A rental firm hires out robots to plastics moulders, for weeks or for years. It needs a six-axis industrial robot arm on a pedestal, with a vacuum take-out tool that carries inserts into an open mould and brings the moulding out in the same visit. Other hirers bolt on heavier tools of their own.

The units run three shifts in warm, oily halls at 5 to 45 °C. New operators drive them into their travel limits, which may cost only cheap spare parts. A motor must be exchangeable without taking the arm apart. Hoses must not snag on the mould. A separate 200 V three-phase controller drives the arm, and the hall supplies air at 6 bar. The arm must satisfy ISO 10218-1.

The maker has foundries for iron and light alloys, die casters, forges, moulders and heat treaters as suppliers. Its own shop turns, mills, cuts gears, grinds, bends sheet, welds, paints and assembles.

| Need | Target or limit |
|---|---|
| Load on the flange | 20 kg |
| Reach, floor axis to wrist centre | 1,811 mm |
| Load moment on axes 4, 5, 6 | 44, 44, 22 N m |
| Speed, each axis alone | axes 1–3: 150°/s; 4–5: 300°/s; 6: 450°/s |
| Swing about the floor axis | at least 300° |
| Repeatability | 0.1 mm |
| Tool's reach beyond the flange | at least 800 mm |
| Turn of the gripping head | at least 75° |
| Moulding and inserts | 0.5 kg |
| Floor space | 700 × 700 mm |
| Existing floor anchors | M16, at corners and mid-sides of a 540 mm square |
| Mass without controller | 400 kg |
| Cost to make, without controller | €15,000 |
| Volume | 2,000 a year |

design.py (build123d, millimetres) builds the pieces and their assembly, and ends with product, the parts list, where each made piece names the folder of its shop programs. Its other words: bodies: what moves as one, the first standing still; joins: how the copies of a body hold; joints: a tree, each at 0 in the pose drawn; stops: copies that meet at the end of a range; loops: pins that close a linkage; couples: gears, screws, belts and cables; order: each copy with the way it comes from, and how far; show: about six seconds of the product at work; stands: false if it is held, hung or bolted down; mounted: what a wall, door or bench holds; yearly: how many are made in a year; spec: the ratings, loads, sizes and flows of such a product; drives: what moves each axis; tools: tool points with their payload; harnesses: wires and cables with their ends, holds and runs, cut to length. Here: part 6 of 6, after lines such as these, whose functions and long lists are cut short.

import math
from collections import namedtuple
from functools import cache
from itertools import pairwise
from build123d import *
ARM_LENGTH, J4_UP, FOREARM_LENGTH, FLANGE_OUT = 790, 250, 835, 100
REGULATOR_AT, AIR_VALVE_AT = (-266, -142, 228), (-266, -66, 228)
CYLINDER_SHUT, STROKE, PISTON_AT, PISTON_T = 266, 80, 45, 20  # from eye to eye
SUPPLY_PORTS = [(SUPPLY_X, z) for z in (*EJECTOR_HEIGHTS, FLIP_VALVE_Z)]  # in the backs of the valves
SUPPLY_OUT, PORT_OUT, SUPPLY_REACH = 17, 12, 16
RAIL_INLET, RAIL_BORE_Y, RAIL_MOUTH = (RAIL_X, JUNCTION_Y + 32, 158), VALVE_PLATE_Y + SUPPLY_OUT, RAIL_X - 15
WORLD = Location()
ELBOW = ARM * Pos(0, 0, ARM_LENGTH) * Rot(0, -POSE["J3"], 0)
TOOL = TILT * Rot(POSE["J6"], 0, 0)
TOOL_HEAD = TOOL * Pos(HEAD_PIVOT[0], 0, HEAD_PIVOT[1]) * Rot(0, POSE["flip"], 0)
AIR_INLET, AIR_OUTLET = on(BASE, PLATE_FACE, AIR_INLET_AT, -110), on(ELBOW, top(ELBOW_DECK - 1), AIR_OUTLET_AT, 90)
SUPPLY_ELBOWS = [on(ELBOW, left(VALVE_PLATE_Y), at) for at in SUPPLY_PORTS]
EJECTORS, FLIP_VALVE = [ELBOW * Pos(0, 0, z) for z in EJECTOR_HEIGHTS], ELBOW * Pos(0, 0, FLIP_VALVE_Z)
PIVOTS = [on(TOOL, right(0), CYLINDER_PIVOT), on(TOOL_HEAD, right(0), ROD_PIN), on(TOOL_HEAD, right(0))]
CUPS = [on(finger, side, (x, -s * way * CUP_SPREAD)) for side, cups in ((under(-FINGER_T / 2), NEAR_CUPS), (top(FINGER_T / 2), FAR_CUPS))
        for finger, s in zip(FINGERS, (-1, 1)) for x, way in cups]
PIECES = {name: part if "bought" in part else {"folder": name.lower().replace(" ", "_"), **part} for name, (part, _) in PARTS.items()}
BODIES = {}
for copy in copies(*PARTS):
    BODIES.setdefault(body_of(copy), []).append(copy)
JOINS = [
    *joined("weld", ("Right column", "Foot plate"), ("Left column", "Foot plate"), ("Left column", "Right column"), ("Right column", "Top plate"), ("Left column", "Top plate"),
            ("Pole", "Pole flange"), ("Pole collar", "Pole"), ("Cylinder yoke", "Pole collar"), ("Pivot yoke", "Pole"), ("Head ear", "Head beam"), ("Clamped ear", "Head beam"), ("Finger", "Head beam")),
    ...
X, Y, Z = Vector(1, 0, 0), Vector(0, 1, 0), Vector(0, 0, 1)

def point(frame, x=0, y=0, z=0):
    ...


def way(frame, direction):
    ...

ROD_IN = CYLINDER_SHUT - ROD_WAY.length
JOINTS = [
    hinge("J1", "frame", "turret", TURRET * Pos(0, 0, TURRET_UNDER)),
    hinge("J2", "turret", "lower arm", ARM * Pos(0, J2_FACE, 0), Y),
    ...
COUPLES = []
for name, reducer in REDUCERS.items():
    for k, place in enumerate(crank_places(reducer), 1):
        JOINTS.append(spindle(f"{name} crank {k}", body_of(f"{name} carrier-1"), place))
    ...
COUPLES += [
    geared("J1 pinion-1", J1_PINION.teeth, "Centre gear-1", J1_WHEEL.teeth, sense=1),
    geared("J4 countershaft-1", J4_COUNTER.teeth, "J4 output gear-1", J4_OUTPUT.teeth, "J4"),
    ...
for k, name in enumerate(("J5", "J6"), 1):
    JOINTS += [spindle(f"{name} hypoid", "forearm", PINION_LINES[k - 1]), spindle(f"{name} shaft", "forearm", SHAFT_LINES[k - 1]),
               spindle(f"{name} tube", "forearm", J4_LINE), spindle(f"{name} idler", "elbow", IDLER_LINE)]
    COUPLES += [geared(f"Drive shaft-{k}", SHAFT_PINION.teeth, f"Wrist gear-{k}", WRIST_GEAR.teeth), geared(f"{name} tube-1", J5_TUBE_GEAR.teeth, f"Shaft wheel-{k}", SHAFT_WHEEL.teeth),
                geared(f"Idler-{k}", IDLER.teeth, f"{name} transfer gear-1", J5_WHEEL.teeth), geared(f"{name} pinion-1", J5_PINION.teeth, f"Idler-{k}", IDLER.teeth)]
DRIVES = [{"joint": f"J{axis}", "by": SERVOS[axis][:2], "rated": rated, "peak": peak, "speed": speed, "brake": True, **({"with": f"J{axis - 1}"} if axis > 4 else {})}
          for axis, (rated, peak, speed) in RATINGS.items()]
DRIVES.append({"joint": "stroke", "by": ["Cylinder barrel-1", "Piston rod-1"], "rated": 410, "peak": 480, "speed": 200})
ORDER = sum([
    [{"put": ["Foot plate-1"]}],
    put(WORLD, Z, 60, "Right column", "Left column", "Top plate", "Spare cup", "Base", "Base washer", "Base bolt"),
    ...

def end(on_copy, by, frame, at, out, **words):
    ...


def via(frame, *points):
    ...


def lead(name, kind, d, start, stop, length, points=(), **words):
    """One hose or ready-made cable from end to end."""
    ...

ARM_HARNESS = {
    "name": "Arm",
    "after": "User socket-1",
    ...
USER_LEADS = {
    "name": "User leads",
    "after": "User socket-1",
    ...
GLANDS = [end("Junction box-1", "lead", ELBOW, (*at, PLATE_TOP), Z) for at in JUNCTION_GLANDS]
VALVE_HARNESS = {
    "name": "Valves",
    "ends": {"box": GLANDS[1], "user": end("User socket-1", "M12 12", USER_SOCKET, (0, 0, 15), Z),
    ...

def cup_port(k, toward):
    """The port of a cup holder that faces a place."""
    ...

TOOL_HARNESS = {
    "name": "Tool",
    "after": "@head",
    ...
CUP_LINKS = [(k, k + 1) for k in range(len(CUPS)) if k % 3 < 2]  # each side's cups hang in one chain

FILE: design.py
HARNESSES = [
    ARM_HARNESS, USER_LEADS, VALVE_HARNESS, TOOL_HARNESS,
    lead("Shop air", "PU hose 10x7 blue", 10, end("Filter regulator-1", "fitting", Pos(*REGULATOR_AT), (0, -38, 0), -Y), {"by": "open", "at": [13, -230, 278], "out": [-0.8, 0, -0.6]}, 355,
         via(WORLD, (-215, -250, 215), (-90, -235, 222))),
    lead("Base air", "PU hose 8x5 black", 8, end("Air valve-1", "fitting", Pos(*AIR_VALVE_AT), (0, 38, 0), Y), end("Air inlet-1", "fitting", AIR_INLET, (-22, 0, 31), -X), 260,
         via(WORLD, (-255, 25, 300))),
    lead("Rail air", "PU hose 8x5", 8, end("Air outlet-1", "fitting", AIR_OUTLET, (-22, 0, 31), -X), end("Supply rail-1", "fitting", ELBOW, RAIL_INLET, Y), 58.5),
    *[lead(f"Valve air {k}", "PU hose 6x4", 6, end("Supply rail-1", "fitting", ELBOW, (RAIL_MOUTH, RAIL_BORE_Y, z), -X),
           end(f"Supply elbow-{k}", "fitting", place, (SUPPLY_REACH, 0, SUPPLY_OUT), X), RAIL_MOUTH - x - SUPPLY_REACH + 0.3)
      for k, (place, (x, z)) in enumerate(zip(SUPPLY_ELBOWS, SUPPLY_PORTS), 1)],
    lead("Flip valve", "sensor cable 2x0.5 orange", 5, GLANDS[0], end("Flip valve-1", "lead", FLIP_VALVE, (-81, 10, 22), Z), 225, via(ELBOW, (-40, 45, 385)), amps=0.1),
    *[lead(f"Cup link {n}", "PU hose 6x4 grey", 6, cup_port(a, CUPS[b]), cup_port(b, CUPS[a]), math.ceil((CUPS[a].position - CUPS[b].position).length - 14.01) + 0.5)
      for n, (a, b) in enumerate(CUP_LINKS, 1)],
    # from finger to finger the hoses follow the beam
    *[lead(f"{side} cross hose", "PU hose 6x4 grey", 6, *(cup_port(k, CUPS[k] * Pos(-50, 0)) for k in (first, first + 3)), length, via(TOOL_HEAD, (76, -y, z), (76, y, z)))
      for side, first, length, y, z in (("Near", 0, 238, 35, -16), ("Far", 6, 325, 70, 8))],
]


product = {
    "name": "Six-axis industrial robot arm on a pedestal, with a vacuum take-out tool",
    "yearly": 2000,
    "pieces": PIECES,
    "bodies": BODIES,
    "joins": JOINS,
    "joints": JOINTS,
    "stops": [{"joint": "stroke", "at": at, "between": ["Piston rod-1", "Cylinder barrel-1"]} for at in (ROD_IN, ROD_IN + STROKE)],
    "loops": [{"between": ["rod", "head"], "at": point(PIVOTS[1]), "axis": way(TOOL, Y)}],
    "couples": COUPLES,
    "drives": DRIVES,
    "tools": [{"on": "Flange-1", "at": point(TOOL, FLANGE_OUT), "payload_kg": 20}],
    "order": ORDER,
    "harnesses": HARNESSES,
    "show": [
        {"move": {"J1": -35, "J2": 55, "J3": 50, "J5": -22, "J6": 14, "stroke": ROD_IN + STROKE}, "seconds": 1.4},
        {"move": {"J1": 10, "J2": 25, "J3": 45, "J4": 60, "J5": 20, "J6": 100}, "seconds": 1.3},
        {"move": {"J1": 140, "J2": 65, "J3": 58, "J4": 0, "J5": -20, "J6": 194, "stroke": ROD_IN}, "seconds": 1.8},
        {"move": {"J1": 0, "J2": 0, "J3": 0, "J4": 0, "J5": 0, "J6": 0, "stroke": 0}, "seconds": 1.8},
    ],
    "stands": False,
    "mounted": ["Foot plate-1"],
    "spec": {"grams": 336000,  # the arm's 250 kg, and by estimate 78 kg of pedestal and 8 kg of tool and valves
             "loads": [{"joint": joint, "newton_metres": moment} for joint, moment in (("J4", 44), ("J5", 44), ("J6", 22))]},
}
